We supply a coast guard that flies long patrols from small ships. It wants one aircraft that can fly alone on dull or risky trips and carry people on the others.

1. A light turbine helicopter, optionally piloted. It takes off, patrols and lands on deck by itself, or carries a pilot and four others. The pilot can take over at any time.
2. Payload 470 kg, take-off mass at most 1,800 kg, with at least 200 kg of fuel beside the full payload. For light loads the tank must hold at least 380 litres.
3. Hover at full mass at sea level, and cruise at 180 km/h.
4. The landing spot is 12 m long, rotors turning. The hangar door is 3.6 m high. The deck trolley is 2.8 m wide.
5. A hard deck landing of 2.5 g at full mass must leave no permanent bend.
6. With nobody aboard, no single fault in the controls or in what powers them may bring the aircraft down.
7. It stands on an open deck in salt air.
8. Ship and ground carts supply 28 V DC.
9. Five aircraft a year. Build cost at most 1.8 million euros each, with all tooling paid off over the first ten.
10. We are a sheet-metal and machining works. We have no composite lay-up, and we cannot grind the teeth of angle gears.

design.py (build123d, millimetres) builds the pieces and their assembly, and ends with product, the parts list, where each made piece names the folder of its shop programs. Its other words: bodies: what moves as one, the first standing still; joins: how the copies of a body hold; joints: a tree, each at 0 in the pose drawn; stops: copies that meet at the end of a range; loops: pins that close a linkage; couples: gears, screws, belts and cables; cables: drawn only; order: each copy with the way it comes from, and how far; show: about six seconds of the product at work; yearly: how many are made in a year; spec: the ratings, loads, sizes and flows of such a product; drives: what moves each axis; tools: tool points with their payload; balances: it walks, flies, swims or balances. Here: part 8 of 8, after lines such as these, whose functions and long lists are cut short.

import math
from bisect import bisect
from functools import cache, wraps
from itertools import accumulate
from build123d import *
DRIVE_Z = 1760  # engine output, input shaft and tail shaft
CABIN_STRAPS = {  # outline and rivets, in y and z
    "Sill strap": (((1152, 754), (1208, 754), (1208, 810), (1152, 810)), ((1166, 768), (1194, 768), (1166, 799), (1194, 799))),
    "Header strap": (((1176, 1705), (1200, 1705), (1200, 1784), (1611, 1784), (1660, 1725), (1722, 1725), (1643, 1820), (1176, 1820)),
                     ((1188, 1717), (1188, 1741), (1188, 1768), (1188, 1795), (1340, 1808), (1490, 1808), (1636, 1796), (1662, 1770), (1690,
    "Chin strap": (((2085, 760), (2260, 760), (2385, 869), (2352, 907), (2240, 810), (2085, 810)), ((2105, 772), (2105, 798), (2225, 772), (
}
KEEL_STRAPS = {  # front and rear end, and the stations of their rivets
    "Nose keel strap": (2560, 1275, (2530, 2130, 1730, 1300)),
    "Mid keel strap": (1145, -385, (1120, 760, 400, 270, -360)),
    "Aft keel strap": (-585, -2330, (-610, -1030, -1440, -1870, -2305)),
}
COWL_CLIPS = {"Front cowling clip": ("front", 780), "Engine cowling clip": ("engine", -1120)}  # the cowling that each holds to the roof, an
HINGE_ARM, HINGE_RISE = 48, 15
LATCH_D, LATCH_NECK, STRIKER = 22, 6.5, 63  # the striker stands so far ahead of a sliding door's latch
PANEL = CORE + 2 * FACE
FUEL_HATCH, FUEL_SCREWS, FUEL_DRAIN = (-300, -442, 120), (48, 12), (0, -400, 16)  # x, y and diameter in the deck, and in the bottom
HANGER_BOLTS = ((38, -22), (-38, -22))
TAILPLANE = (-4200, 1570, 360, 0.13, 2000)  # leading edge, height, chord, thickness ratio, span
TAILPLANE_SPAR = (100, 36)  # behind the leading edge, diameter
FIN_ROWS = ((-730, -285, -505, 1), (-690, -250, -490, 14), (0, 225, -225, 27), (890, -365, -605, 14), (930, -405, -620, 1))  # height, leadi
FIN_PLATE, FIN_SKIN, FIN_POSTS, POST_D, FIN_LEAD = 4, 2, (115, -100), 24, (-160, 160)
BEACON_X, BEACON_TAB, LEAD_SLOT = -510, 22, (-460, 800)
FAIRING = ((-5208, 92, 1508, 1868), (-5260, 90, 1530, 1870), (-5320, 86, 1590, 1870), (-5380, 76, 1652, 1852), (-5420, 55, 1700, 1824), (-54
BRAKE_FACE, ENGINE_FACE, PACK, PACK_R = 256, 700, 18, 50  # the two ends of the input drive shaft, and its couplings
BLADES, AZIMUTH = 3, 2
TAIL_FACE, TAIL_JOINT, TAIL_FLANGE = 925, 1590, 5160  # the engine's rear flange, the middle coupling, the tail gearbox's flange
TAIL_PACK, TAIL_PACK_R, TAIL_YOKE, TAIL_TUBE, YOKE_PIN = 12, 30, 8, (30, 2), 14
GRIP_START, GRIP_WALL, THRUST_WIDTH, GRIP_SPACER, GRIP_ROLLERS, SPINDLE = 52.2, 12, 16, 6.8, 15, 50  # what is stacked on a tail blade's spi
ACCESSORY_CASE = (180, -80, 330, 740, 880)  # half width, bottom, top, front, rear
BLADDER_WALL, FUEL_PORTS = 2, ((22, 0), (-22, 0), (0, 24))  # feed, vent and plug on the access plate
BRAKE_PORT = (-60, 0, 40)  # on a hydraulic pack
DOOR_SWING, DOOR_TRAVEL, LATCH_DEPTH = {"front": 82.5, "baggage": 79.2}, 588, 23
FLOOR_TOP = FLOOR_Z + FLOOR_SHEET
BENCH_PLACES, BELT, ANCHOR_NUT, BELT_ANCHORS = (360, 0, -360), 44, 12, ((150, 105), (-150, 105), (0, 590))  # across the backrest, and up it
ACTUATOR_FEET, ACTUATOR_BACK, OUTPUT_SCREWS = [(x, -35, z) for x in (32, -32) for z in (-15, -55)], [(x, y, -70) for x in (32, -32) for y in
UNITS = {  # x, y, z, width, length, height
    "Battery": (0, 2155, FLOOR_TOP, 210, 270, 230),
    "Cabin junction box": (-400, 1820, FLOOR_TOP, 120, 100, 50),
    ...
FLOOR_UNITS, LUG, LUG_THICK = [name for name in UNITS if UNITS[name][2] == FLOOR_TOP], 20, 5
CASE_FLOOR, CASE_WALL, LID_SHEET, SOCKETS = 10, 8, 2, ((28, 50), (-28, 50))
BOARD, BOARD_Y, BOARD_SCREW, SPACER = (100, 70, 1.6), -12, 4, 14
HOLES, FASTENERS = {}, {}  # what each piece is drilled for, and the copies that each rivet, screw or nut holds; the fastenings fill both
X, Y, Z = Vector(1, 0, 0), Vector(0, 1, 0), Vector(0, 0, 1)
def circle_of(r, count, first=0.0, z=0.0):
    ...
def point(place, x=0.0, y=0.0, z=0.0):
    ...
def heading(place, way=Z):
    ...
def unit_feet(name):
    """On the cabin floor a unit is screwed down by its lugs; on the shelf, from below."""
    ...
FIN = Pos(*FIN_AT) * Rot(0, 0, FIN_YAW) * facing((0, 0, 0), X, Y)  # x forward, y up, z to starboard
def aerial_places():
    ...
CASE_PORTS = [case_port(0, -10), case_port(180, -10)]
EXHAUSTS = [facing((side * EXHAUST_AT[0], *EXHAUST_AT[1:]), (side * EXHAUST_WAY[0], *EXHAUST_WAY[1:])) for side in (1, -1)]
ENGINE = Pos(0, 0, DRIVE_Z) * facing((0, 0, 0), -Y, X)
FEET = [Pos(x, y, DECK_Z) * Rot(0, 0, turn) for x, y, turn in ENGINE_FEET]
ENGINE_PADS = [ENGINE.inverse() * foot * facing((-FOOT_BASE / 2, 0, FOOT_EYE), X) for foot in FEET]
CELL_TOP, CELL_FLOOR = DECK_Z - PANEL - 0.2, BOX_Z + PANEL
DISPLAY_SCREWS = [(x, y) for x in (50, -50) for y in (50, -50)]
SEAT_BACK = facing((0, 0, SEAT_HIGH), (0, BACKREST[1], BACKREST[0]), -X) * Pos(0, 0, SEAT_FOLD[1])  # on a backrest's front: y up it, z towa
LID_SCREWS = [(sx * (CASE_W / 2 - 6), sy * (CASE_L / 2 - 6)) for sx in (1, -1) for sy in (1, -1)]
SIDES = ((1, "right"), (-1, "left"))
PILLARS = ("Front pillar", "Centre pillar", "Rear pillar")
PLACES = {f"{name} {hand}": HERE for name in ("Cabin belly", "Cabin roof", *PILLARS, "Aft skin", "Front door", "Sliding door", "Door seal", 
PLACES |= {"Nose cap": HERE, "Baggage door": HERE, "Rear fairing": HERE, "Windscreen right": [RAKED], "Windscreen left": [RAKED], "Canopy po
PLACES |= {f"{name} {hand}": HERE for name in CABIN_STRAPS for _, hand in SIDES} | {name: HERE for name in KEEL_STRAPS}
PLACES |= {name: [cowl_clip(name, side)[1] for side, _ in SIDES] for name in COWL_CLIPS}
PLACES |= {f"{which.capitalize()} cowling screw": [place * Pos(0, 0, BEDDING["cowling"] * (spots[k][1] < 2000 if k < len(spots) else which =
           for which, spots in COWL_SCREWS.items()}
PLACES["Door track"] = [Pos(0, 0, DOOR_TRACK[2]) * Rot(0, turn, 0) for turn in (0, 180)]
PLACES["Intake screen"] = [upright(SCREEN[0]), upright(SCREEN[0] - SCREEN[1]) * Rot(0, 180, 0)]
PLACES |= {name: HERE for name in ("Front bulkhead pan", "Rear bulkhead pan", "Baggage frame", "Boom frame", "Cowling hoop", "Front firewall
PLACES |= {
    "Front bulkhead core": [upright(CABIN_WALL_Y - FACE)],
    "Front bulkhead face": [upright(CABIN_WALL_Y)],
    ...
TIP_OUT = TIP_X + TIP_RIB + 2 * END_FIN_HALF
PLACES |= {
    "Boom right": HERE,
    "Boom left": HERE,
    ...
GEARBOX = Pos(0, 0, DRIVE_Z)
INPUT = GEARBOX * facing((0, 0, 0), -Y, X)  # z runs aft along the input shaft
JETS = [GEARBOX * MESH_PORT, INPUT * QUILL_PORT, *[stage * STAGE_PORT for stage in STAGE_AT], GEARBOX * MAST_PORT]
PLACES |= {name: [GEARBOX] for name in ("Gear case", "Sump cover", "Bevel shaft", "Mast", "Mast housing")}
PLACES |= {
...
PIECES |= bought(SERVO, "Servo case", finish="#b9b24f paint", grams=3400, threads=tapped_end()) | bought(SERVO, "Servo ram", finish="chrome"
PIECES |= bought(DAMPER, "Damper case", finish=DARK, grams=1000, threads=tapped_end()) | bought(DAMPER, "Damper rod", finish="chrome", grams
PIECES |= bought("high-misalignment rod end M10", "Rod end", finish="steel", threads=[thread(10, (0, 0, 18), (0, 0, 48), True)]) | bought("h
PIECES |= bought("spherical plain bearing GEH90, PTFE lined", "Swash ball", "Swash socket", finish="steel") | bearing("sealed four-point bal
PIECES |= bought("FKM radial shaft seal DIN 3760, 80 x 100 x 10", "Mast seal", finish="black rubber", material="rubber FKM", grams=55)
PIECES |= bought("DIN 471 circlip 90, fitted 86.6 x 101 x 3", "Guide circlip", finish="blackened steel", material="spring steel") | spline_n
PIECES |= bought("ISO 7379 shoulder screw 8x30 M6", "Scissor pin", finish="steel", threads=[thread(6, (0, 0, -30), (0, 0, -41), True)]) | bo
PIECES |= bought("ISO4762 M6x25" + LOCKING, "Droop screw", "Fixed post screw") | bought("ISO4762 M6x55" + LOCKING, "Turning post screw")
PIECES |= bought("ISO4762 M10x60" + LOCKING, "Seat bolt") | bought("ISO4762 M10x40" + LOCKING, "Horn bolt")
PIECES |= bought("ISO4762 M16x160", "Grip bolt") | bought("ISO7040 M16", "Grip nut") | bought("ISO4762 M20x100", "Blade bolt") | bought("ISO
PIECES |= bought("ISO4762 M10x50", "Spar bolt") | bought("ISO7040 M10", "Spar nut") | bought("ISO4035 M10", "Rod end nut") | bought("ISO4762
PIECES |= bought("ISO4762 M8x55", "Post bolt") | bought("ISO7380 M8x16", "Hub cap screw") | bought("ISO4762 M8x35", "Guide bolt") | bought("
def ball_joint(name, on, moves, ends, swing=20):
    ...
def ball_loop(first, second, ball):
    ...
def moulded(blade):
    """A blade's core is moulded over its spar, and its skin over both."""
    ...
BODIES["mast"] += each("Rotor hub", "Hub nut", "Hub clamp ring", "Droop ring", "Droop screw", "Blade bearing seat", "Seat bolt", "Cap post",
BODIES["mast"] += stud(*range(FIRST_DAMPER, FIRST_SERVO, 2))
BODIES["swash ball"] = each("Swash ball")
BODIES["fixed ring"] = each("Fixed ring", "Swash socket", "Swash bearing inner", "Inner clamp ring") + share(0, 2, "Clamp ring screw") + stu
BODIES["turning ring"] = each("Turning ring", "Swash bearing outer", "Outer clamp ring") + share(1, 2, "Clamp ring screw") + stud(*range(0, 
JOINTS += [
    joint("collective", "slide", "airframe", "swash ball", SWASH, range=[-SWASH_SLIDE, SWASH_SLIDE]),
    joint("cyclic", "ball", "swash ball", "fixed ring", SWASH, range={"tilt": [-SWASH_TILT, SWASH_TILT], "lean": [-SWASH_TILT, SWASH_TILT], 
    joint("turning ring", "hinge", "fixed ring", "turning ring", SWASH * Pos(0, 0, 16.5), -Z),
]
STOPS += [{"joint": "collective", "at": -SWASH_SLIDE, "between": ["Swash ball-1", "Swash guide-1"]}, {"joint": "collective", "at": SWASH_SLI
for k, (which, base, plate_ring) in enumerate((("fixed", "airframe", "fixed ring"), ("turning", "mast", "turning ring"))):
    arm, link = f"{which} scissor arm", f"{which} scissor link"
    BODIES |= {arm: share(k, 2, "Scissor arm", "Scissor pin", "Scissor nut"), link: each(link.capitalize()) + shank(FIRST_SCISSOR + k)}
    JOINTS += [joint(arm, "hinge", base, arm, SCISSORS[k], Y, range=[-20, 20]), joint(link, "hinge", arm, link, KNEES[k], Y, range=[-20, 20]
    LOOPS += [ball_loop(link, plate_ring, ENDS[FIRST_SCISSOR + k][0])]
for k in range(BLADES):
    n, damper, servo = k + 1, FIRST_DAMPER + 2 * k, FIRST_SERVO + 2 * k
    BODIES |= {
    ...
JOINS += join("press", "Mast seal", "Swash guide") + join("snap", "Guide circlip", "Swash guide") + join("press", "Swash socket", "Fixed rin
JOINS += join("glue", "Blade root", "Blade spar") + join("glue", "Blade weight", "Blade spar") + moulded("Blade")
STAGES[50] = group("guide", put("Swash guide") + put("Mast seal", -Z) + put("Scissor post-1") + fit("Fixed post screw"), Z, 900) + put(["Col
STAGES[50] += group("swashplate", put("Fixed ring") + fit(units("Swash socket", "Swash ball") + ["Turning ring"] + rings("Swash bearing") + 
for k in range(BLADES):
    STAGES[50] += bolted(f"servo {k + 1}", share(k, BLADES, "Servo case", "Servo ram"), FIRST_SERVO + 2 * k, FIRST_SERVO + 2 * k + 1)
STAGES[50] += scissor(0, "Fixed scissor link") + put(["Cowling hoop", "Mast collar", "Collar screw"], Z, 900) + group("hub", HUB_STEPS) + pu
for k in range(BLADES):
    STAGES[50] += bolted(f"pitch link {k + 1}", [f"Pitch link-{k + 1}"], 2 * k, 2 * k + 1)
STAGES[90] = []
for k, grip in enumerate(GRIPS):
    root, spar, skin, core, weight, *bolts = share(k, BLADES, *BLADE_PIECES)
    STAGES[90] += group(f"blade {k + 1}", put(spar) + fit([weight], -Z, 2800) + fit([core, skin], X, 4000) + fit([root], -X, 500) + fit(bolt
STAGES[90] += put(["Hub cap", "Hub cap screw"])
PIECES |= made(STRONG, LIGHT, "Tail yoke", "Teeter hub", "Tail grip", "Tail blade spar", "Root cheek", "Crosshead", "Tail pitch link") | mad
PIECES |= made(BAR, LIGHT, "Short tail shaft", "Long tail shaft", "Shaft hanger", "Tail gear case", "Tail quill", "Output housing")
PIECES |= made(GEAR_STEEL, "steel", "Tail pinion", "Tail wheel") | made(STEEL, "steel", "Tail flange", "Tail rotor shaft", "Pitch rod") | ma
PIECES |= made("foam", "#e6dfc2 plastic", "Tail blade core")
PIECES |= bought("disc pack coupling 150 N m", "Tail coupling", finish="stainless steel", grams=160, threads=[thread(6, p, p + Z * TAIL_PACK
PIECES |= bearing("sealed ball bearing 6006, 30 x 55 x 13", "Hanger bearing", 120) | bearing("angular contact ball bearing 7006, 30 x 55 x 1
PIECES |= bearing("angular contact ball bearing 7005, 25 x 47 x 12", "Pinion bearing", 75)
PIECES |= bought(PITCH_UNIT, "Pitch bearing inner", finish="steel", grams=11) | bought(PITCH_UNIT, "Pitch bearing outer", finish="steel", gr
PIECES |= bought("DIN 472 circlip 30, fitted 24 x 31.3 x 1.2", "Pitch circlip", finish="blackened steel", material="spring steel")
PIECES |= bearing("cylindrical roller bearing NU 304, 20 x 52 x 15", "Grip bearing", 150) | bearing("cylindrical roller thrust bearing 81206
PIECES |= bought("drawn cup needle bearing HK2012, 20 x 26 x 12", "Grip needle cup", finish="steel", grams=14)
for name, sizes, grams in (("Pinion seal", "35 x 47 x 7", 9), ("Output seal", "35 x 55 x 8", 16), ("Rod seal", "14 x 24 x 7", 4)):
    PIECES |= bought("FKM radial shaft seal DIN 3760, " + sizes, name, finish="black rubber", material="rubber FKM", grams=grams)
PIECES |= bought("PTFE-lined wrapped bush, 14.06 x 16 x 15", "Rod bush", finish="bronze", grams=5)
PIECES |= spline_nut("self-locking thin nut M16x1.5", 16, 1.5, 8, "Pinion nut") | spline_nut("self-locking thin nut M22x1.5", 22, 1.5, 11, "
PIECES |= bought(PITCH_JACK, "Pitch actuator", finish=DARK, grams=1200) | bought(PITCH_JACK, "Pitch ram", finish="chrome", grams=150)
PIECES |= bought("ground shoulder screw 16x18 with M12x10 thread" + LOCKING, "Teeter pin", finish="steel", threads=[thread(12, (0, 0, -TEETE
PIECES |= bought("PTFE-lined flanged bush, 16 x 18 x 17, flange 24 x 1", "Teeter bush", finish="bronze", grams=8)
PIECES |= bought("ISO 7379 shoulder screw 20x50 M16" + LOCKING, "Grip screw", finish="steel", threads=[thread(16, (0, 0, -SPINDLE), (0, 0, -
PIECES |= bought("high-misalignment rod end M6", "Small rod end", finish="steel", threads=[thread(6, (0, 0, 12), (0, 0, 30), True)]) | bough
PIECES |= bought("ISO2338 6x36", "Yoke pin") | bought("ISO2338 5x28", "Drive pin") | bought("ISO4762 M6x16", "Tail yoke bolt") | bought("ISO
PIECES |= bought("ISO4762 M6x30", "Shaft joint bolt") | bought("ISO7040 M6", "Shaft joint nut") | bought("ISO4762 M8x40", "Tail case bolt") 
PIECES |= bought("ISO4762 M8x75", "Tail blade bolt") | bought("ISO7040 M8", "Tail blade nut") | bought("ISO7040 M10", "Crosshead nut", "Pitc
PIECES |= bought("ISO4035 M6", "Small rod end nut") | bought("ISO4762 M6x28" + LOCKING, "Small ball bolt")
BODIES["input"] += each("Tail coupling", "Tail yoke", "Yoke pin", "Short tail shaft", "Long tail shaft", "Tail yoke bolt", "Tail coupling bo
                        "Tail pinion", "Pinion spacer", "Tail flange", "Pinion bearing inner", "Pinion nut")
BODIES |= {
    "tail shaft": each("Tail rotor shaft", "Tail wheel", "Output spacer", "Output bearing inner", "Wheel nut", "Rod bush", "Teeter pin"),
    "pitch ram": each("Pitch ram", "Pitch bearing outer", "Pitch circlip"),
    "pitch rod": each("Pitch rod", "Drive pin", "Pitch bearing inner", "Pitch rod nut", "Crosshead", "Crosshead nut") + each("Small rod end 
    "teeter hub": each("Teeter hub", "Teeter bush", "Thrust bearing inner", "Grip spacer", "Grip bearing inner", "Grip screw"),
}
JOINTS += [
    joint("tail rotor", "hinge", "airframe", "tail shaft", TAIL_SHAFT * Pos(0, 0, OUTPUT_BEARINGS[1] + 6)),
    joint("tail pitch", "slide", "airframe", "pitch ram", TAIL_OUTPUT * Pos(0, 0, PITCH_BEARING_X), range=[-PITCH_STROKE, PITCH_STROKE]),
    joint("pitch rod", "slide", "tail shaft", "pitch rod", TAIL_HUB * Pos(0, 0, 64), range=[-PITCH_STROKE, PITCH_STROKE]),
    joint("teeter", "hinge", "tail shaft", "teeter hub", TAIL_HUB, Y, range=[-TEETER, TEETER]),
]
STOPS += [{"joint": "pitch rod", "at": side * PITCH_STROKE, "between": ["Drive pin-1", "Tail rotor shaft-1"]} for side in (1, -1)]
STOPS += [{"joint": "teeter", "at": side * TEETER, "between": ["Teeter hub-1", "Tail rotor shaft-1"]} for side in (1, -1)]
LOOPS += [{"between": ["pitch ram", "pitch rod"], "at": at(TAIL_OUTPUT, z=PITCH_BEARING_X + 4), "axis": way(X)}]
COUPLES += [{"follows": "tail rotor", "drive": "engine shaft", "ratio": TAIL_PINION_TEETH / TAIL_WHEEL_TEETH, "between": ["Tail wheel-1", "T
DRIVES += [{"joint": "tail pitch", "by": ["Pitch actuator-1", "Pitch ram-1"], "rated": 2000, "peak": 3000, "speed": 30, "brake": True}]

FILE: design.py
for k, grip in enumerate(TAIL_GRIPS):
    blade, link = f"tail blade {k + 1}", f"tail link {k + 1}"
    BODIES[blade] = share(k, 2, "Tail grip", "Grip needle cup", "Thrust bearing outer", "Grip bearing outer", "Root cheek", *TAIL_BLADE_PIECES)
    BODIES[blade] += share(k, 2, "Tail blade bolt", "Tail blade nut") + share(2 * k + 1, 4, "Small rod end ball", "Small ball bolt")
    BODIES[link] = share(k, 2, "Tail pitch link", "Small rod end", "Small rod end nut")
    JOINTS += [joint(blade, "hinge", "teeter hub", blade, grip * Pos(ROLLERS_X + GRIP_ROLLERS / 2, 0), X, range=[-15, 15]), ball_joint(link, "pitch rod", link, TAIL_LINKS[k])]
    LOOPS += [ball_loop(link, blade, TAIL_LINKS[k][1])]
JOINS += [[f"Tail yoke-{k + 1}", ("Short", "Long")[k // 2] + " tail shaft-1", "glue"] for k in range(4)] + join("press", "Yoke pin", "Tail yoke") + join("press", "Drive pin", "Pitch rod")
JOINS += seated("Hanger bearing", "Long tail shaft", "Shaft hanger") + seated("Pinion bearing", "Tail pinion", "Tail quill") + seated("Output bearing", "Tail rotor shaft", "Output housing")
JOINS += seated("Pitch bearing", "Pitch rod", "Pitch ram") + join("snap", "Pitch circlip", "Pitch ram") + join("press", "Rod bush", "Tail rotor shaft")
JOINS += join("press", "Grip bearing outer", "Tail grip") + join("press", "Grip needle cup", "Tail grip")
JOINS += join("press", "Pinion seal", "Tail quill") + join("press", "Output seal", "Output housing") + join("press", "Rod seal", "Tail gear case")
JOINS += join("glue", "Root cheek", "Tail blade spar") + moulded("Tail blade") + join("press", "Teeter bush", "Teeter hub")
OUTPUT_STEPS = put("Output housing") + fit([rings("Output bearing")[1], "Output seal", "Tail rotor shaft"], Z, 500) + fit(["Output spacer", rings("Output bearing")[0], "Tail wheel", "Wheel nut", "Rod bush-1"], -Z) + fit("Rod bush-2")
QUILL_STEPS = put("Tail quill") + fit([rings("Pinion bearing")[0], "Tail pinion"], -Z) + fit(["Pinion spacer", rings("Pinion bearing")[1], "Pinion seal", "Tail flange", "Pinion nut"])
TAIL_STEPS = put("Tail gear case") + fit("Rod seal", -Z) + group("tail quill", QUILL_STEPS, Y) + group("tail output", OUTPUT_STEPS, X) + fit("Output screw")
JACK_STEPS = put("Pitch rod") + fit(rings("Pitch bearing"), -Z) + fit("Pitch rod nut") + fit(units("Pitch actuator", "Pitch ram"), -Z) + fit("Pitch circlip", Z, 700)
TAIL_STEPS += group("pitch jack", JACK_STEPS, -X, 700) + fit("Actuator screw", travel=15) + fit("Drive pin") + fit(share(1, 2, *OIL_PLUGS), travel=30)
STAGES[47] = group("tail gearbox", TAIL_STEPS, -Y) + fit(["Tail case bolt"] + share(1, 2, "Tail coupling bolt"), travel=45)
LONG_STEPS = put("Long tail shaft")
for k in range(len(HANGERS)):
    LONG_STEPS += group(f"hanger {k + 1}", put(f"Shaft hanger-{k + 1}") + fit([rings("Hanger bearing")[k]]), -Y, 3700)
LONG_STEPS += fit(share(1, 2, "Tail yoke"), -Z) + fit(share(1, 2, "Yoke pin") + ["Tail coupling-3"], -Z) + fit(share(2, 3, "Tail yoke bolt"), travel=30)

SHORT_STEPS = put("Short tail shaft") + fit(share(0, 2, "Tail yoke", "Yoke pin") + each("Tail coupling")[:2], -Z) + fit(each("Tail yoke bolt")[:4], travel=30)
STAGES[46] = group("long shaft", LONG_STEPS) + put("Rear firewall", Z, 700) + fit(each("Hanger bolt")[2:], travel=30)
STAGES[46] += [{"put": [bolt], "path": moves(Y * 30, X * (2 * x), Y * 60, Z * 700)} for bolt, (x, _) in zip(each("Hanger bolt"), HANGER_BOLTS)]
STAGES[48] = [{"group": "short shaft", "steps": SHORT_STEPS}, {"put": ["@short shaft"], "path": moves(-Z * 105, -X * 700)}]
STAGES[48] += [{"put": [bolt], "path": moves(-Y * 130, -X * 700)} for bolt in share(0, 2, "Tail coupling bolt")] + fit(["Shaft joint bolt", "Shaft joint nut"], travel=35)
TAIL_HEAD = put("Teeter hub") + [{"put": [bush], "path": moves(heading(place_of(bush)) * -18, X * 100)} for bush in each("Teeter bush")]
for k, grip in enumerate(TAIL_GRIPS):
    steps = put(f"Tail grip-{k + 1}") + fit(f"Grip needle cup-{k + 1}", -Z) + fit([rings("Thrust bearing")[k], f"Grip spacer-{k + 1}", rings("Grip bearing")[k]])
    TAIL_HEAD += group(f"tail grip {k + 1}", steps, X, 100, grip) + fit(f"Grip screw-{k + 1}")
    steps = put(f"Tail blade spar-{k + 1}") + fit(share(k, 2, "Tail blade core", "Tail blade skin"), X, 700) + fit(share(k, 2, "Root cheek"))
    TAIL_HEAD += group(f"tail blade {k + 1}", steps, X, 100, grip) + fit(share(k, 2, "Tail blade bolt", "Tail blade nut"))
STAGES[62] = group("tail rotor", TAIL_HEAD, X) + fit(["Teeter pin", "Crosshead", "Crosshead nut"], travel=60)
for k, (ball, _) in enumerate(TAIL_LINKS):
    steps = put(f"Tail pitch link-{k + 1}")
    for n in (2 * k + 1, 2 * k + 2):
        steps += group(f"small rod end {n}", fit([[f"Small rod end-{n}", f"Small rod end ball-{n}"], f"Small rod end nut-{n}"], Z, 50), -Z, 50, place_of(f"Small rod end-{n}"))
    STAGES[62] += group(f"tail link {k + 1}", steps, Z, 100, ball) + fit(share(k, 2, "Small ball bolt"), travel=60)

TURBINE = "turboshaft engine 250-C20R, 336 kW at 6016 rpm, with freewheel, fuel control and 28 V 150 A starter-generator"
PIECES |= bought(TURBINE, "Engine", finish="stainless steel", grams=88000, threads=[thread(12, point(pad), point(pad, z=-28)) for pad in ENGINE_PADS])
PIECES |= bought(TURBINE, "Engine output", finish="steel", grams=4000, threads=[thread(10, p, p + Z * 12) for p in circle_of(PACK_R, 2, 90, ENGINE_FACE)] + [thread(6, p, p - Z * 12) for p in circle_of(TAIL_PACK_R, 2, 90, TAIL_FACE)])
PIECES |= made(BAR, PRIMER, "Engine foot") | made(STAINLESS, "blackened steel", "Exhaust stub") | bought("stainless band clamp, 180 x 184 x 20", "Exhaust clamp", finish="stainless steel", grams=120)
PIECES |= bought("ISO4762 M12x30", "Engine bolt") | bought("ISO4762 M8x25", "Deck bolt") | bought("ISO7040 M8", "Deck nut") | bought("ISO4762 M10x25", "Deck unit bolt")
CELL_THREADS = [thread(4, p, p - Z * 10) for p in (Vector(*FUEL_HATCH[:2], CELL_TOP) + screw for screw in circle_of(*FUEL_SCREWS))] + [thread(12, (*FUEL_DRAIN[:2], CELL_FLOOR), (*FUEL_DRAIN[:2], CELL_FLOOR + 10))]
PIECES |= bought("crash-resistant fuel bladder 440 l", "Fuel cell", finish="black rubber", material="rubber NBR", grams=14000, threads=CELL_THREADS)
PIECES |= bought("fuel cell access plate with gasket, 28 V 3 A boost pump, level probe and roll-over vent valve", "Fuel access plate", finish="aluminium", grams=2000)
PIECES |= bought("fuel sump drain valve M12", "Fuel drain", finish="stainless steel", grams=50, threads=[thread(12, (0, 0, 0), (0, 0, -PANEL - 9), True)]) | bought("flush fuel vent fitting", "Fuel vent", finish=DARK, grams=25)
PIECES |= bought("rotor brake valve M12, 28 V 1 A, vented when off", "Brake valve", finish="steel", grams=250, threads=[thread(12, (0, 0, 0), (0, 0, -11), True)])
PIECES |= bought("fuel filler neck with flush cap", "Fuel filler", finish=DARK, grams=700)
PIECES |= bought("hydraulic power pack 70 bar, 28 V 20 A, with accumulator and a self-sealing M12 port", "Hydraulic pack", finish="aluminium", grams=6500,
                 threads=[thread(12, BRAKE_PORT, Vector(BRAKE_PORT) + X * 14)])
PIECES |= bought("twin oil cooler for engine and gearbox, with filter and fan 28 V 8 A", "Oil cooler", finish=DARK, grams=5500) | bought("engine oil tank 4.5 l with filter, filled", "Oil tank", finish="stainless steel", grams=7000)
BODIES["input"] += each("Engine output")
JOINS += join("clamp", "Exhaust clamp", "Exhaust stub") + join("clamp", "Exhaust clamp", "Engine") + join("glue", "Fuel filler", "Fuel cell") + [["Fuel filler-1", "Box side face-4", "glue"]] + join("glue", "Fuel vent", "Aft skin left")
DRIVES += [{"joint": "main rotor", "by": ["Engine-1", "Engine output-1"], "rated": 6170, "peak": 7330, "speed": 2625, "brake": True}]
STAGES[12] = put("Fuel cell", Y, 1000)
STAGES[38] = put(["Hydraulic pack", "Oil cooler", "Oil tank"], Y * 0.1 + Z, 200) + fit(["Deck unit bolt", "Brake valve"], travel=40)
STAGES[38] += [{"put": each("Engine", "Engine output"), "path": moves(-Y * 110, Z * 900)}] + fit(share(1, 2, "Coupling bolt"), travel=40)
STAGES[38] += [step for foot, copy in zip(FEET, each("Engine foot")) for step in put(copy, heading(foot, X), 40)] + fit(["Engine bolt", "Deck bolt"], travel=30) + fit("Deck nut", travel=20)
STAGES[84] = put("Fuel filler", -X, 400) + fit("Fuel vent")
for k, outlet in enumerate(EXHAUSTS):
    STAGES[84] += group(f"exhaust {k + 1}", put(f"Exhaust stub-{k + 1}") + fit(f"Exhaust clamp-{k + 1}", -Z), Z, 400, outlet)

PIECES |= made(BAR, DARK, "Lower slider", "Upper slider", "Lower rail arm", "Upper rail arm", "Rail stop", "Rail strut") | made(SHEET, DARK, "Rail foot") | made(STAINLESS, "stainless steel", "Door rail")
PIECES |= bought("door hinge with spherical bearing and stop", "Hinge leaf", "Hinge clevis", finish=GREY, grams=25)
for kind, body, rotor in (("cam", "Latch body", "Latch cam"), ("hook", "Hook body", "Latch hook")):
    PIECES |= bought(f"quarter-turn {kind} latch M22x1.5 with locating peg, detent and two handles", body, rotor, finish="stainless steel")
    planned(body, thread(LATCH_D, (0, 0, 0), (0, 0, LATCH_NECK), True, 1.5))
PIECES |= spline_nut("slotted bezel nut M22x1.5, 30 x 3", LATCH_D, 1.5, 3, "Latch nut") | bought("ISO7380 M5x16" + LOCKING, "Stem screw", "Strut screw")
PIECES |= bought("ISO4762 M5x40", "Rail bolt") | bought("ISO7040 M5", "Rail nut") | bought("ISO4762 M5x40" + LOCKING, "Rail screw")
PIECES |= bought("ISO7380 M6x16", "Hinge screw") | bought("ISO7380 M6x20", "Striker screw") | bought("ISO7040 M6", "Hinge nut", "Striker nut")
HINGE_SCREWS = units("Hinge screw", "Hinge nut")
DOOR_STEPS = []
for k, (which, side, name) in enumerate(HINGED):
    body, pane = name.lower(), each(name.replace("door", "pane")) if which == "front" else []
    first, second = (point(moving, HINGE_ARM, 0, HINGE_RISE) for moving, _ in LEAVES[2 * k:2 * k + 2])
    on_door, on_cabin = ([copy for pair in HINGE_SCREWS[4 * k + n:4 * k + 4:2] for copy in pair] for n in (0, 1))
    BODIES |= {body: each(name, f"Latch body-{k + 1}") + pane + share(k, 3, "Hinge leaf") + on_door, f"{body} latch": [f"Latch cam-{k + 1}"]}
    JOINTS += [
        joint(body, "hinge", "airframe", body, Pos(first), (second - first) * side, range=[0, DOOR_SWING[which]], after={f"{body} latch": 90}, holds_by="hand"),
        joint(f"{body} latch", "hinge", body, f"{body} latch", CAM_LATCHES[k], Z * side, range=[0, 90], holds_by=[f"Latch body-{k + 1}", f"Latch cam-{k + 1}"]),
    ]
    STOPS += [{"joint": body, "at": DOOR_SWING[which], "between": [f"Hinge leaf-{2 * k + 2}", f"Hinge clevis-{2 * k + 2}"]}]
    JOINS += [[copy, name + "-1", "glue"] for copy in pane]
    steps = put(name) + put(pane, -X * side) + fit(units("Hinge leaf", "Hinge clevis")[2 * k:2 * k + 2] + on_door, travel=60)
    DOOR_STEPS += [group(body, steps, X * side, 300) + fit(on_cabin, travel=40) + fit([units("Latch body", "Latch cam")[k]], -Z, 60)]
STAGES[70] = put("Rail foot", Y, 60) + put("Rail strut-1", X) + put("Rail strut-2", -X)
for n in range(len(RAILS)):
    level, k = ("Lower", "Upper")[n % 2], n // 2
    steps = put(f"Door rail-{n + 1}") + put([f"{level} slider-{k + 1}", f"{level} rail arm-{k + 1}"], Y) + put(f"Rail stop-{n + 1}", -Y)
    STAGES[70] += group(f"door rail {n + 1}", steps, X * SIDES[k][0], 400)
for k, (side, hand) in enumerate(SIDES):
    body, door_copy, arms = f"sliding door {hand}", f"Sliding door {hand}-1", share(k, 2, "Lower rail arm", "Upper rail arm")
    sliders, ends = share(k, 2, "Lower slider", "Upper slider"), share(k, 2, "Rail stop")
    BODIES |= {body: [door_copy, f"Rear pane {hand}-1", f"Door seal {hand}-1", f"Hook body-{k + 1}"] + sliders, f"{body} latch": [f"Latch hook-{k + 1}"]}
    JOINTS += [
        joint(body, "slide", "airframe", body, RAILS[2 * k], -X, range=[0, DOOR_TRAVEL], after={f"{body} latch": 90}, holds_by="hand"),
        joint(f"{body} latch", "hinge", body, f"{body} latch", HOOK_LATCHES[k], -Z, range=[0, 90], holds_by=[f"Hook body-{k + 1}", f"Latch hook-{k + 1}"]),
    ]
    STOPS += [{"joint": body, "at": 0, "between": [sliders[0], arms[0]]}, {"joint": body, "at": DOOR_TRAVEL, "between": [sliders[0], ends[0]]}]
    JOINS += [[f"{name} {hand}-1", door_copy, "glue"] for name in ("Rear pane", "Door seal")]
    steps = put([f"{name} {hand}" for name in ("Cabin belly", *PILLARS, "Cabin roof")], X * side) + put([*(f"{name} {hand}" for name in (*CABIN_STRAPS, "Windscreen")), f"Cabin bow-{k + 1}"], -X * side, 900) + DOOR_STEPS[k]
    steps += [{"group": body, "steps": put(door_copy) + put([f"Rear pane {hand}", f"Door seal {hand}"], -X * side) + fit([units("Hook body", "Latch hook")[k]], -Z, 60)}, {"put": ["@" + body], "path": moves(-Y * 60, X * side * 300)}]
    steps += put(f"Striker nut-{k + 1}", Y, 30) + fit(f"Striker screw-{k + 1}", travel=40)
    STAGES[70] += group(f"cabin {hand}", steps, X * side, 900) + put("Canopy post", -X) * (side > 0)
STAGES[70] += put("Nose cap", Y) + put(list(KEEL_STRAPS), -Z, 200)
STAGES[42] = group("aft skin right", put("Aft skin right") + put("Aft bow-1", -X, 700) + put("Door track-1", X), X, 900)
STAGES[49] = group("aft skin left", put("Aft skin left") + put("Aft bow-2", X, 700) + put("Door track-2", -X) + DOOR_STEPS[2], -X, 900)
STAGES[80] = put(list(COWL_CLIPS), Z, 100) + put("Rear fairing", Z, 500)
for k, (side, hand) in enumerate(SIDES):
    STAGES[80] += put(f"Engine cowling {hand}", X * side, 600) + put([f"Front cowling {hand}", f"Intake screen-{k + 1}", f"Intake scoop {hand}"], X * side, 600)
STAGES[80] += fit(["Front cowling screw", "Engine cowling screw", "Rear cowling screw"], travel=40)

def tapped(size, places, direction, depth):
    return [thread(size, p, Vector(p) + Vector(direction) * depth) for p in places]


AUTOPILOT = "rotary flight control actuator 40 N m, with two 28 V 2 A motors, clutch and two position sensors"
PIECES |= made(SHEET, DARK, "Seat shell", "Seat leg", "Bench shell", "Bench leg", "Seat post", "Instrument console", "Gimbal bracket", "Pedal bar", "Computer lid")
PIECES |= made("foam", "#3a3f45 plastic", "Seat cushion", "Bench cushion") | made(BAR, DARK, "Control arm", "Computer case") | made("structural steel S355", DARK, "Cyclic stick", "Collective lever")
PIECES |= made("FR4", "green plastic", "Power board", "Processor board")
for name, what, grams in (("Battery", "nickel-cadmium aircraft battery 24 V 27 Ah", 26000), ("Cabin junction box", "junction box 28 V with breakers and keyed sockets", 900),
                          ("Backup battery", "nickel-cadmium aircraft battery 24 V 17 Ah", 17000), ("Mission computer", "mission and sensor computer 28 V 250 W", 13000),
                          ("Air data unit", "air data computer and radar altimeter 28 V 30 W", 3000),
                          ("Power unit", "power distribution unit 28 V 200 A with contactors, breakers and generator control", 5200),
                          ("Inertial unit", "inertial and satellite navigation unit 28 V 20 W", 2200), ("Link radio", "encrypted data link radio 28 V 90 W", 2400)):
    PIECES |= bought(what, name, finish=DARK, grams=grams, threads=tapped(6, unit_feet(name), Z, 12) * (name not in FLOOR_UNITS))
PIECES |= bought("four-point seat harness with rotary buckle and three M8 anchor plates", "Seat harness", finish="black plastic", grams=900, threads=tapped(8, [(x, up, 0) for x, up in BELT_ANCHORS], Z, ANCHOR_NUT))
PIECES |= bought("ISO7380 M8x16", "Harness bolt")
PIECES |= bought("guarded toggle switch 28 V 5 A", "Guarded switch", finish="black plastic", grams=50, threads=[thread(22, (0, 0, 0), (0, 0, -18), True, 1.5)])
PIECES |= bought("flight display 10 inch, 28 V 40 W", "Flight display", finish="black plastic", grams=2600, threads=tapped(6, [(x, y, 0) for x, y in DISPLAY_SCREWS], Z, 12))
PIECES |= bought("latching stop button 28 V 6 A, two contacts", "Stop button", finish="#c0281e plastic", grams=60, threads=[thread(22, (0, 0, 0), (0, 0, -18), True, 1.5)])
PIECES |= bought("keyed circular jam-nut socket, 22 pins", "Computer socket", finish="#6b6f4a paint", grams=35, threads=[thread(22, (0, 0, 0), (0, 0, -22), True, 1.5)])
PIECES |= spline_nut("thin nut M22x1.5", 22, 1.5, 11, "Stop button nut", "Socket nut") | bought("control grip with disengage button 28 V", "Control grip", finish="black plastic", grams=300)
PIECES |= bought(AUTOPILOT, "Control actuator", finish="#b9b24f paint", grams=1500, threads=tapped(6, ACTUATOR_FEET, Y, 12) + tapped(6, ACTUATOR_BACK, Z, 11))
PIECES |= bought(AUTOPILOT, "Actuator output", finish="steel", grams=180, threads=tapped(6, [(0, y, 10) for y in OUTPUT_SCREWS], -Z, 9.5))
PIECES |= bought("hexagon spacer M3 x 14, male and female", "Board spacer", finish="brass", grams=3, threads=[thread(3, (0, 0, 0), (0, 0, -6), True), thread(3, (0, 0, SPACER), (0, 0, SPACER - 8))])
PIECES |= bought("ISO7380 M6x16", "Floor screw") | bought("CLINCH M6", "Floor nut") | bought("ISO4762 M6x12", "Unit screw") | bought("ISO4762 M6x12", "Display screw", "Gimbal screw", "Bracket screw")
PIECES |= bought("ISO4762 M6x35", "Arm screw") | bought("ISO2338 5x32", "Arm pin") | bought("ISO4762 M4x10", "Lid screw") | bought("ISO4762 M3x8", "Board screw")

BODIES |= {
    "stick gimbal": each("Actuator output-1", "Gimbal bracket", "Gimbal screw", "Control actuator-2") + share(0, 2, "Bracket screw"),
    "cyclic stick": each("Actuator output-2", "Cyclic stick") + share(0, 2, "Control arm", "Arm screw", "Arm pin", "Control grip"),
    "collective lever": each("Actuator output-3", "Collective lever") + share(1, 2, "Control arm", "Arm screw", "Arm pin", "Control grip"),
    "pedals": each("Actuator output-4", "Pedal bar") + share(1, 2, "Bracket screw"),
}
for k, (name, on, moves_with, swing) in enumerate((("stick roll", "airframe", "stick gimbal", 12), ("stick pitch", "stick gimbal", "cyclic stick", 14), ("collective lever", "airframe", "collective lever", 14), ("pedals", "airframe", "pedals", 15))):
    JOINTS += [joint(name, "hinge", on, moves_with, ACTUATORS[k], range=[-swing, swing])]
    DRIVES += [{"joint": name, "by": [f"Control actuator-{k + 1}", f"Actuator output-{k + 1}"], "rated": 40, "peak": 60, "speed": 30}]
SEAT_FRAMES = [share(k, 2, "Seat shell", "Seat leg") + share(k, 4, "Seat post") for k in range(2)] + [each("Bench shell", "Bench leg") + share(1, 2, "Seat post")]
JOINS += [[a, b, "weld"] for shell, leg, *posts in SEAT_FRAMES for a, b in [(leg, shell)] + [(post, other) for post in posts for other in (shell, leg)]]  # TIG
JOINS += join("glue", "Seat cushion", "Seat shell") + join("glue", "Bench cushion", "Bench shell") + join("press", "Arm pin", "Control arm") + join("press", "Floor nut", "Cabin floor")
JOINS += [["Control grip-1", "Cyclic stick-1", "glue"], ["Control grip-2", "Collective lever-1", "glue"]]
CABIN_STEPS = put("Cabin floor") + fit("Floor nut", travel=20) + fit(units("Control actuator", "Actuator output")[:1], Y) + fit(["Gimbal bracket"] + share(0, 2, "Bracket screw"), travel=100) + fit(units("Control actuator", "Actuator output")[1:3], Y)
CABIN_STEPS += fit("Gimbal screw", travel=15) + fit(units("Control actuator", "Actuator output")[3:] + ["Pedal bar"] + share(1, 2, "Bracket screw") + ["Control arm", "Arm screw"], travel=60)
CABIN_STEPS += fit("Cyclic stick", X) + fit(["Collective lever", "Control grip"]) + fit("Arm pin", travel=35) + put(["Battery", "Cabin junction box", "Backup battery", "Mission computer", "Air data unit"]) + fit(each("Floor screw")[-len(LUG_FEET):], travel=40)
CABIN_STEPS += group("console", put("Instrument console") + fit(["Flight display", "Display screw", "Stop button", "Guarded switch", "Stop button nut"], travel=45), Z, 900)
for k, (shell, leg, *posts) in enumerate(SEAT_FRAMES):
    CABIN_STEPS += group(f"seat {k + 1}", put(shell) + put(leg, -Z) + put(posts, -Y), Z, 900)
CABIN_STEPS += fit(each("Floor screw")[:-len(LUG_FEET)] + [copy for copy, p in zip(each("Unit screw"), UNIT_SCREWS) if p.Y > 0], travel=40) + put(["Seat cushion", "Bench cushion"], Z, 900)
CABIN_STEPS += fit("Seat harness", travel=120) + [{"put": [bolt], "path": moves(heading(SEAT_BACK) * -25, heading(SEAT_BACK, Y) * 800)} for bolt in each("Harness bolt")]
STAGES[20] = [{"group": "cabin floor", "steps": CABIN_STEPS}, {"put": ["@cabin floor"], "path": moves(Z * 30, Y * 2200)}]
COMPUTER_STEPS = put("Computer case") + fit("Computer socket") + fit("Socket nut", travel=20)
for k, board in enumerate(each("Power board", "Processor board")):
    COMPUTER_STEPS += put(share(k, 4, "Board spacer") + [board])
SHELF_STEPS = put("Radio shelf") + group("flight computer", COMPUTER_STEPS + put(["Board screw", "Computer lid"] + each("Lid screw")[:len(LID_SCREWS)])) + put(["Power unit", "Inertial unit", "Link radio"])
STAGES[22] = group("radio bay", SHELF_STEPS + fit([copy for copy, p in zip(each("Unit screw"), UNIT_SCREWS) if p.Y < 0], travel=40), -Y) + group("boom frame", put("Boom frame") + put("Boom doubler", Y), -Y)


def socket(name, side):
    """Where a cable leaves a boxed unit, and a point above it."""
    x, y, z, _, _, height = UNITS[name]
    return [Vector(x + 28 * side, y, z + height + rise) for rise in (16, 60)]


def plug(place, x, y, z, direction=Z):
    """A point before a unit's face, and the point on it."""
    return [point(place, x, y, z) + heading(place, direction) * 45, point(place, x, y, z)]


def loom(trunk, *wires, **more):
    """Cables side by side along a trunk. A wire is its diameter, its points before and after the trunk, and the body that it ends on."""
    edge, out = -sum(wire[0] + 0.5 for wire in wires) / 2, []
    for d, before, after_trunk, *end in wires:
        out += [cable(d, *before, *[Vector(p) + X * (edge + d / 2) for p in trunk], *after_trunk, end=(end or ["airframe"])[0], **more)]
        edge += d + 0.5
    return out


def board_lead(d, k, x, y, z):
    """Inside the flight computer, from a socket to a terminal of the power board."""
    start, terminal = point(SOCKET_PLACES[k], z=-22) - Z * 8, point(BOARDS[0], x, y, z)
    edge = point(BOARDS[0], (SOCKETS[k][0] * 2 + x) / 3, BOARD[1] / 2 + 4, 12)
    return cable(d, start, edge, *[point(BOARDS[0], x, y + 8, 11.5)] * (y < 15), terminal)


def along_the_side(side):
    """From under the cabin floor, past the centre box and through the baggage bay to the radio bay."""
    points = [(150, 1760, 632), (150, 1640, 632), (150, 1210, 645), (150, 860, 632), (150, 740, 632), (9, 420, 640), (9, 240, 640), (200, 140, 720), (470, 50, 800), (510, -100, 960), (500, -300, 1200),
              (500, -470, 1300), (500, -630, 1300), (400, -1100, 1440), (270, -1620, 1520), (270, -1750, 1520)]
    return [(side * x, y, z) for x, y, z in points]


TO_DECK = [(-150, -1560, 1480), (-150, -1500, 1560), (-150, -1500, 1650), (-250, -1300, 1680), (-300, -810, 1730), (-220, -620, 1700), (-220, -500, 1700)]
TO_ENGINE = [(60, -1720, 1520), (110, -1600, 1480), (150, -1500, 1560), (150, -1500, 1650), (150, -1300, 1700)]
UNDER_THE_FLOOR = [(178, 670, 760), (178, 670, 680), (90, 690, 640), (0, 750, 632), (0, 860, 632), (0, 1210, 645), (0, 1640, 632), (0, 1750, 632), (-120, 1832, 640), (-200, 1832, 680), (-200, 1832, 770)]
TO_TAIL = [(0, -2120, 1560), (0, -2400, 1530), (0, -3020, 1520), (0, -3630, 1550), (0, -4170, 1605)]
UP_THE_FIN = [(-20, -5236, 1630), (-62, -5228, 1660), (-77, -5206, 1680), (-82, -5175, 1698)]
UP_THE_FIN += [point(FIN, *p) for p in ((-178, 138, 38), (*FIN_LEAD, 12.5), (-150, 178, -2), (-150, 250, 3), (-175, 325, 6), (-230, 430, 6), (-345, 620, 6), (-410, 730, 6), (-448, 770, 1), (*LEAD_SLOT, 0),
                                       (BEACON_X, FIN_ROWS[-1][0] + BEACON_TAB, 0))]
GRIP_LEADS = [plug(grip, 0, y, -40, -Z) for grip, y in zip(PLACES["Control grip"], (-17, 17))]
SIGNALS, ROUND_THE_MAST = plug(SOCKET_PLACES[0], 0, 0, 20)[::-1], ([(-230, -330, 1880), (-250, -20, 1950), (-150, 170, 2000)], [(-215, -330, 1880)], [(-100, -380, 1900), (120, -260, 1980)])
SERVO_CASES, CABIN_BOX, RADIO_BAY = PLACES["Servo case"], socket("Cabin junction box", 1), socket("Power unit", -1)

FUEL_FEED, FUEL_BREATHER, FUEL_PLUG = (plug(PLACES["Fuel access plate"][0], x, y, 24)[::-1] for x, y in FUEL_PORTS)
PACKS, COOLER, TANK, BRAKE_VALVE = PLACES["Hydraulic pack"], PLACES["Oil cooler"][0], PLACES["Oil tank"][0], PLACES["Brake valve"][0]
PAST_THE_ENGINE = [(260, -1150, 1680), (300, -810, 1730), (220, -620, 1700), (220, -500, 1700)]
DOWN_THE_BOOM = [(10, -4450, 1635), (10, -4700, 1635), (10, -5100, 1635), (10, -5180, 1608), (10, -5225, 1608)]
TO_TAIL_LIGHT = [(18, -5320, 1640), (22, -5385, 1690), (24, -5406, 1730), (14, -5408, DRIVE_Z + 2), (0, -5420, DRIVE_Z), (0, FAIRING[-1][0], DRIVE_Z)]
TO_PITCH_JACK = [(0, -4450, 1635), (0, -4700, 1635), (0, -5100, 1635), (0, -5180, 1608), (0, -5240, 1608), (-32, -5256, 1650), (-66, -5264, 1715), (-82, -5273, 1738), (-125, -5280, 1742), (-195, -5310, 1755)]
HOSE_WAYS = (([(250, -20, 1950), (150, 170, 2000)], [(100, -300, 1980), (-120, -250, 2020)], [(270, -200, 1950)]),  # from each pack to each servo
             ([(230, 190, 1920), (110, 215, 2040)], [(150, 225, 1920), (-130, 190, 1980), (-225, -20, 2060)], [(270, 60, 1950)]))
JET_WAYS = ([(-250, -105, 1810)], [(-220, -130, 1850), (-80, -180, 1890)], [(-270, -60, 1850)], [(-280, -70, 1860), (-240, -10, 2000)], [(-290, -80, 1860), (-250, 20, 2000), (-200, 20, 2220)])


def hose(d, *points, **more):
    return cable(d, *points, finish="stainless steel", **more)


def servo_hoses(system, k):
    """Pressure and return between a pack and its own cylinder of a servo."""
    return [hose(8, *plug(PACKS[system], 18 * (k - 1), 44 + 20 * line, 170)[::-1], *[Vector(p) + Z * 12 * line for p in HOSE_WAYS[system][k]],
                 *plug(SERVO_CASES[k], 42 + 24 * system, -21 + 14 * line, 85, -Z), end=f"servo case {k + 1}") for line in range(2)]


# Main bus, 28 V 150 A: starter-generator and 27 Ah battery into the power unit.
#   From its breakers: two hydraulic packs 20 A each, oil cooler fan 8 A, boost pump 3 A, radio 3.5 A, inertial unit 1 A, rotor brake valve 1 A, beacon and three position lights 1 A.
# A protected feed, 28 V 35 A, to the flight computer, with the 17 Ah battery behind it. The transistors of its power board switch two actuator channels of 17 A, one motor
#   of each actuator on each; a guarded switch on the console carries each one's gate signal. The board also makes 5 V 3 A for three voting processor boards.
#   Deck loom: three swashplate servos 4 A each, speed pickup and chip detector. Tail loom: pitch actuator 6 A. Engine loom: fuel control and engine sensors.
#   Cabin loom, by the junction box: four control actuators 4 A each, two displays 1.5 A each, mission computer 9 A, air data unit 1 A, stop button and three guarded switches.
#   Each actuator has its own drivers and sensors on the CAN bus.
# The stop button's two contacts, under 2 A each, shut the engine's fuel valve and free the clutches of the cabin's actuators. The servos and the packs stay live
#   for an autorotation. The third guarded switch opens the rotor brake's valve.
# Each pack feeds one cylinder of every servo. The gearbox's pump draws from its sump and feeds five jets through the cooler and filter.
CABLES += [
    cable(14, *socket("Battery", 1), (150, 2060, 970), (175, 1980, 860), (150, 1900, 770), (150, 1900, 670), *along_the_side(1), *socket("Power unit", 1)[::-1], finish="#c0281e plastic"),
    cable(12, *socket("Cabin junction box", -1), (-300, 1880, 830), (-200, 1820, 770), (-200, 1820, 675), *along_the_side(-1), (-230, -1800, 1500), (-200, -1730, 1420), point(SOCKET_PLACES[1], z=38), point(SOCKET_PLACES[1], z=20), point(SOCKET_PLACES[1], z=8)),
    cable(8, *RADIO_BAY, (0, -1780, 1480), (-30, -1680, 1420), *SIGNALS[::-1]),
    cable(6, *RADIO_BAY, *socket("Inertial unit", 1)[::-1]),
    cable(6, *RADIO_BAY, (90, -2050, 1520), *socket("Link radio", 1)[::-1]),
    *[cable(6, *CABIN_BOX, *by, *plug(ACTUATORS[k], 90, 15, -35, X), end=end) for k, by, end in (
        (0, [(-100, 1760, 760), (150, 1665, 752)], "airframe"), (1, [(-100, 1740, 800), (200, 1630, 850)], "stick gimbal"), (2, [(-150, 1700, 780), (-15, 1550, 752)], "airframe"),
        (3, [(-100, 1790, 790), (250, 1960, 740), (450, 2040, 740)], "airframe"))],
    *[cable(6, *CABIN_BOX, (-200, 1960, 900), (-170, 2100, 1020), *plug(display, 0, 0, 0, -Z)) for display in DISPLAYS],
    cable(3, *CABIN_BOX, (-100, 1745, 810), (220, 1760, 830), (300, 1770, 910), (309, 1768, 1080), *GRIP_LEADS[0], end="cyclic stick", tied=4),
    cable(3, *CABIN_BOX, (-110, 1700, 790), (-70, 1420, 800), (-45, 1320, 815), (10, 1330, 818), (26, 1400, 854), *GRIP_LEADS[1], end="collective lever", tied=4),
    *[board_lead(*lead) for lead in ((2, 0, -12, 10, 9), (2, 0, 3, 30, 9), (2, 0, 29, -17, 9), (3, 1, 0, 20, 6), (3, 1, -7, -1, 6), (3, 1, -42, 18, 6), (3, 0, 42, 18, 6), (3, 0, 7, -1, 6))],
    cable(4, *RADIO_BAY, (0, -1690, 1490), *[Vector(p) - (0, 8, 8) for p in TO_DECK], (-255, -440, 1690), *FUEL_PLUG[::-1]),
    *[cable(4, *CABIN_BOX, (-200, 1960, 880), (-150, 2120, 1020), *plug(place, 0, 0, -40, -Z)) for place in PLACES["Stop button"] + SWITCH_PLACES],
    *loom(UNDER_THE_FLOOR, *[(d, socket(name, side) + by, CABIN_BOX[::-1]) for d, name, side, by in (
        (5, "Mission computer", 1, [(-150, 740, 925), (120, 740, 920), (168, 690, 850)]), (9, "Backup battery", 1, [(120, 670, 925), (176, 670, 860)]), (5, "Air data unit", -1, [(220, 670, 860)]))]),
    *loom(TO_DECK, *[(6, SIGNALS, by + plug(case, 55, 15, 85, -Z), f"servo case {k + 1}") for k, (case, by) in enumerate(zip(SERVO_CASES, ROUND_THE_MAST))],
          (4, SIGNALS, [(-150, -400, 1880), (150, -330, 1900), (215, -120, 1800)] + plug(GEARBOX * CASE_PORTS[0], 0, 0, 40)), (4, SIGNALS, [(-215, -250, 1760)] + plug(GEARBOX * CASE_PORTS[1], 0, 0, 40)),
          (5, RADIO_BAY + [(0, -1690, 1490)], plug(COOLER, -37, -95, 100, -Y))),
    *loom(TO_ENGINE, (14, socket("Power unit", 1), plug(ENGINE, 125, -10, 1080)), (8, SIGNALS + [(-20, -1660, 1450), (20, -1740, 1500)], [(0, -1200, 1690)] + plug(ENGINE, -130, -30, 1000)),
          *[(d, RADIO_BAY, [Vector(p) + X * aside for p in PAST_THE_ENGINE] + to) for d, aside, to in (
              (3, -7, plug(BRAKE_VALVE, -15, 0, 28, -X)), (6, -1, plug(PACKS[0], 0, -95, 40, -Y)), (6, 6, [(380, -450, 1700), (395, -380, 1695), (390, -120, 1680)] + plug(PACKS[1], 0, -95, 40, -Y)))]),
    *loom(TO_TAIL, (6, SIGNALS + [(-30, -1740, 1480), (-30, -1950, 1540)], TO_PITCH_JACK + plug(TAIL_OUTPUT, -44, 0, -154, -Z)),
          *[(4, RADIO_BAY, [(side * 3, TAILPLANE[0] - TAILPLANE_SPAR[0], TAILPLANE[1] + rise) for rise in (60, 22)] + [(side * x, TAILPLANE[0] - TAILPLANE_SPAR[0] + 9 * (50 < x < 250), TAILPLANE[1]) for x in (20, 45, 100, 220, 450, 750, TIP_OUT)]) for side, _ in SIDES[::-1]],
          *[(3, RADIO_BAY, DOWN_THE_BOOM + to) for to in (UP_THE_FIN, TO_TAIL_LIGHT)]),
    *[cable(5, *socket("Inertial unit", -1), (-30, -2400, 1560), *by, *plug(place, 0, 0, 0, -Z)) for place, by in zip(aerial_places(), ([], [(30, -3020, 1540)]))],
    cable(6, *socket("Link radio", -1), (-30, -2400, 1480), (-20, -3020, 1470), (-20, -3630, 1500), *plug(aerial_places()[2], 0, 0, 0, -Z)),
    # Fuel, hydraulic and oil hoses
    hose(12, *FUEL_FEED, (-250, -470, 1705), (-222, -515, 1713), (-220, -620, 1713), (-270, -810, 1780), *plug(ENGINE, -175, 20, 940, -X)),
    hose(10, *FUEL_BREATHER, (-345, -460, 1720), *plug(PLACES["Fuel vent"][0], 0, 0, -24, -Z)),
    *[line for system in range(2) for k in range(BLADES) for line in servo_hoses(system, k)],
    hose(6, *plug(BRAKE_VALVE, 0, 0, 58)[::-1], (130, -305, 1700), (185, -285, 1745), *plug(INPUT, 128, 0, BRAKE_FACE - 7, X)),
    hose(10, *plug(TANK, 30, -98, 25, -Y)[::-1], (-222, -90, 1675), (-210, -300, 1685), (-120, -460, 1720), (-45, -520, 1722), (-45, -600, 1722), *plug(ENGINE, -110, -45, ACCESSORY_CASE[3], -Z)),
    hose(10, *plug(COOLER, -37, -95, 160, -Y)[::-1], (-150, -450, 1780), (-58, -520, 1760), (-58, -600, 1760), *plug(ENGINE, -110, 0, ACCESSORY_CASE[3], -Z)),
    hose(10, *plug(TANK, -20, -98, 60, -Y)[::-1], *plug(COOLER, -37, 95, 60, Y)),
    hose(10, *plug(PLACES["Oil pump"][0], -66, 0, -14, -X)[::-1], (-190, -5, 1630), (-240, -30, 1700), *plug(COOLER, -37, 95, 120, Y)),
    *[hose(6, *plug(COOLER, -37, 80, 205, Y)[::-1], *by, *plug(jet, 0, 0, 22)) for jet, by in zip(JETS, JET_WAYS)],
]


def with_fasteners(steps, waiting):
    """The steps with each rivet, screw and nut put in as soon as what it holds is together, and the copies that they leave together."""
    out, there, groups = [], set(), {}
    for step in steps:
        if "group" in step:
            inner, groups["@" + step["group"]] = with_fasteners(step["steps"], waiting)
            out.append({**step, "steps": inner})
            continue
        there.update(copy for name in step["put"] for copy in groups.get(name, [name]))
        ready = [copy for copy, held in waiting.items() if there.issuperset(held)]
        out += [step, *(step for copy in ready for step in fit(copy, travel=WAY_IN.get(copy.rpartition("-")[0], 20)))]
        for copy in ready:
            del waiting[copy]
    return out, there


for copies in BODIES.values():
    copies += [copy for copy, held in FASTENERS.items() if held[0] in copies]

STOCK_COPIES = {copy: f"{name}-{k + 1}" for name, uses in STOCK.items() for k, copy in enumerate(each(*uses))}

PIECES = {name: piece for name, piece in PIECES.items() if not any(name in uses for uses in STOCK.values())} | {name: PIECES[uses[0]] for name, uses in STOCK.items()}


def stocked(item):
    """The same lists, with each standard part under its name in the parts list."""
    if isinstance(item, dict):
        return {stocked(key): stocked(value) for key, value in item.items()}
    return [stocked(value) for value in item] if isinstance(item, (list, tuple)) else STOCK_COPIES.get(item, item)


product = {
    "name": "PZL-Swidnik optionally piloted helicopter",
    "yearly": 5,
    "balances": True,
    "pieces": PIECES,
    "bodies": stocked(BODIES),
    "joins": stocked(JOINS),
    "joints": stocked(JOINTS),
    "stops": stocked(STOPS),
    "loops": LOOPS,
    "couples": COUPLES,
    "drives": DRIVES,
    "cables": CABLES,
    "tools": [{"on": "Cabin floor-1", "at": at(Pos(0, 700, FLOOR_TOP)), "payload_kg": 470}],
    "order": stocked(with_fasteners([step for stage in sorted(STAGES) for step in STAGES[stage]], dict(FASTENERS))[0]),
    "show": [
        {"move": {"main rotor": 240}, "seconds": 1.5, "steady": True},
        {"move": {"main rotor": 600, "servo 1": 20, "servo 2": 20, "servo 3": 20, "collective lever": 10, "tail pitch": 9, "pedals": 10}, "seconds": 1.5, "steady": True},
        {"move": {"main rotor": 960, "servo 1": 4, "servo 2": 20, "servo 3": 14, "stick pitch": 8, "stick roll": 5, "tail pitch": -6, "pedals": -7}, "seconds": 1.5, "steady": True},
        {"move": {"main rotor": 1320, "servo 1": -10, "servo 2": -10, "servo 3": -10, "stick pitch": 0, "stick roll": 0, "collective lever": -6, "tail pitch": 0, "pedals": 0}, "seconds": 1.5, "steady": True},
    ],
    "spec": {"grams": 1100000, "volts": 28},
}
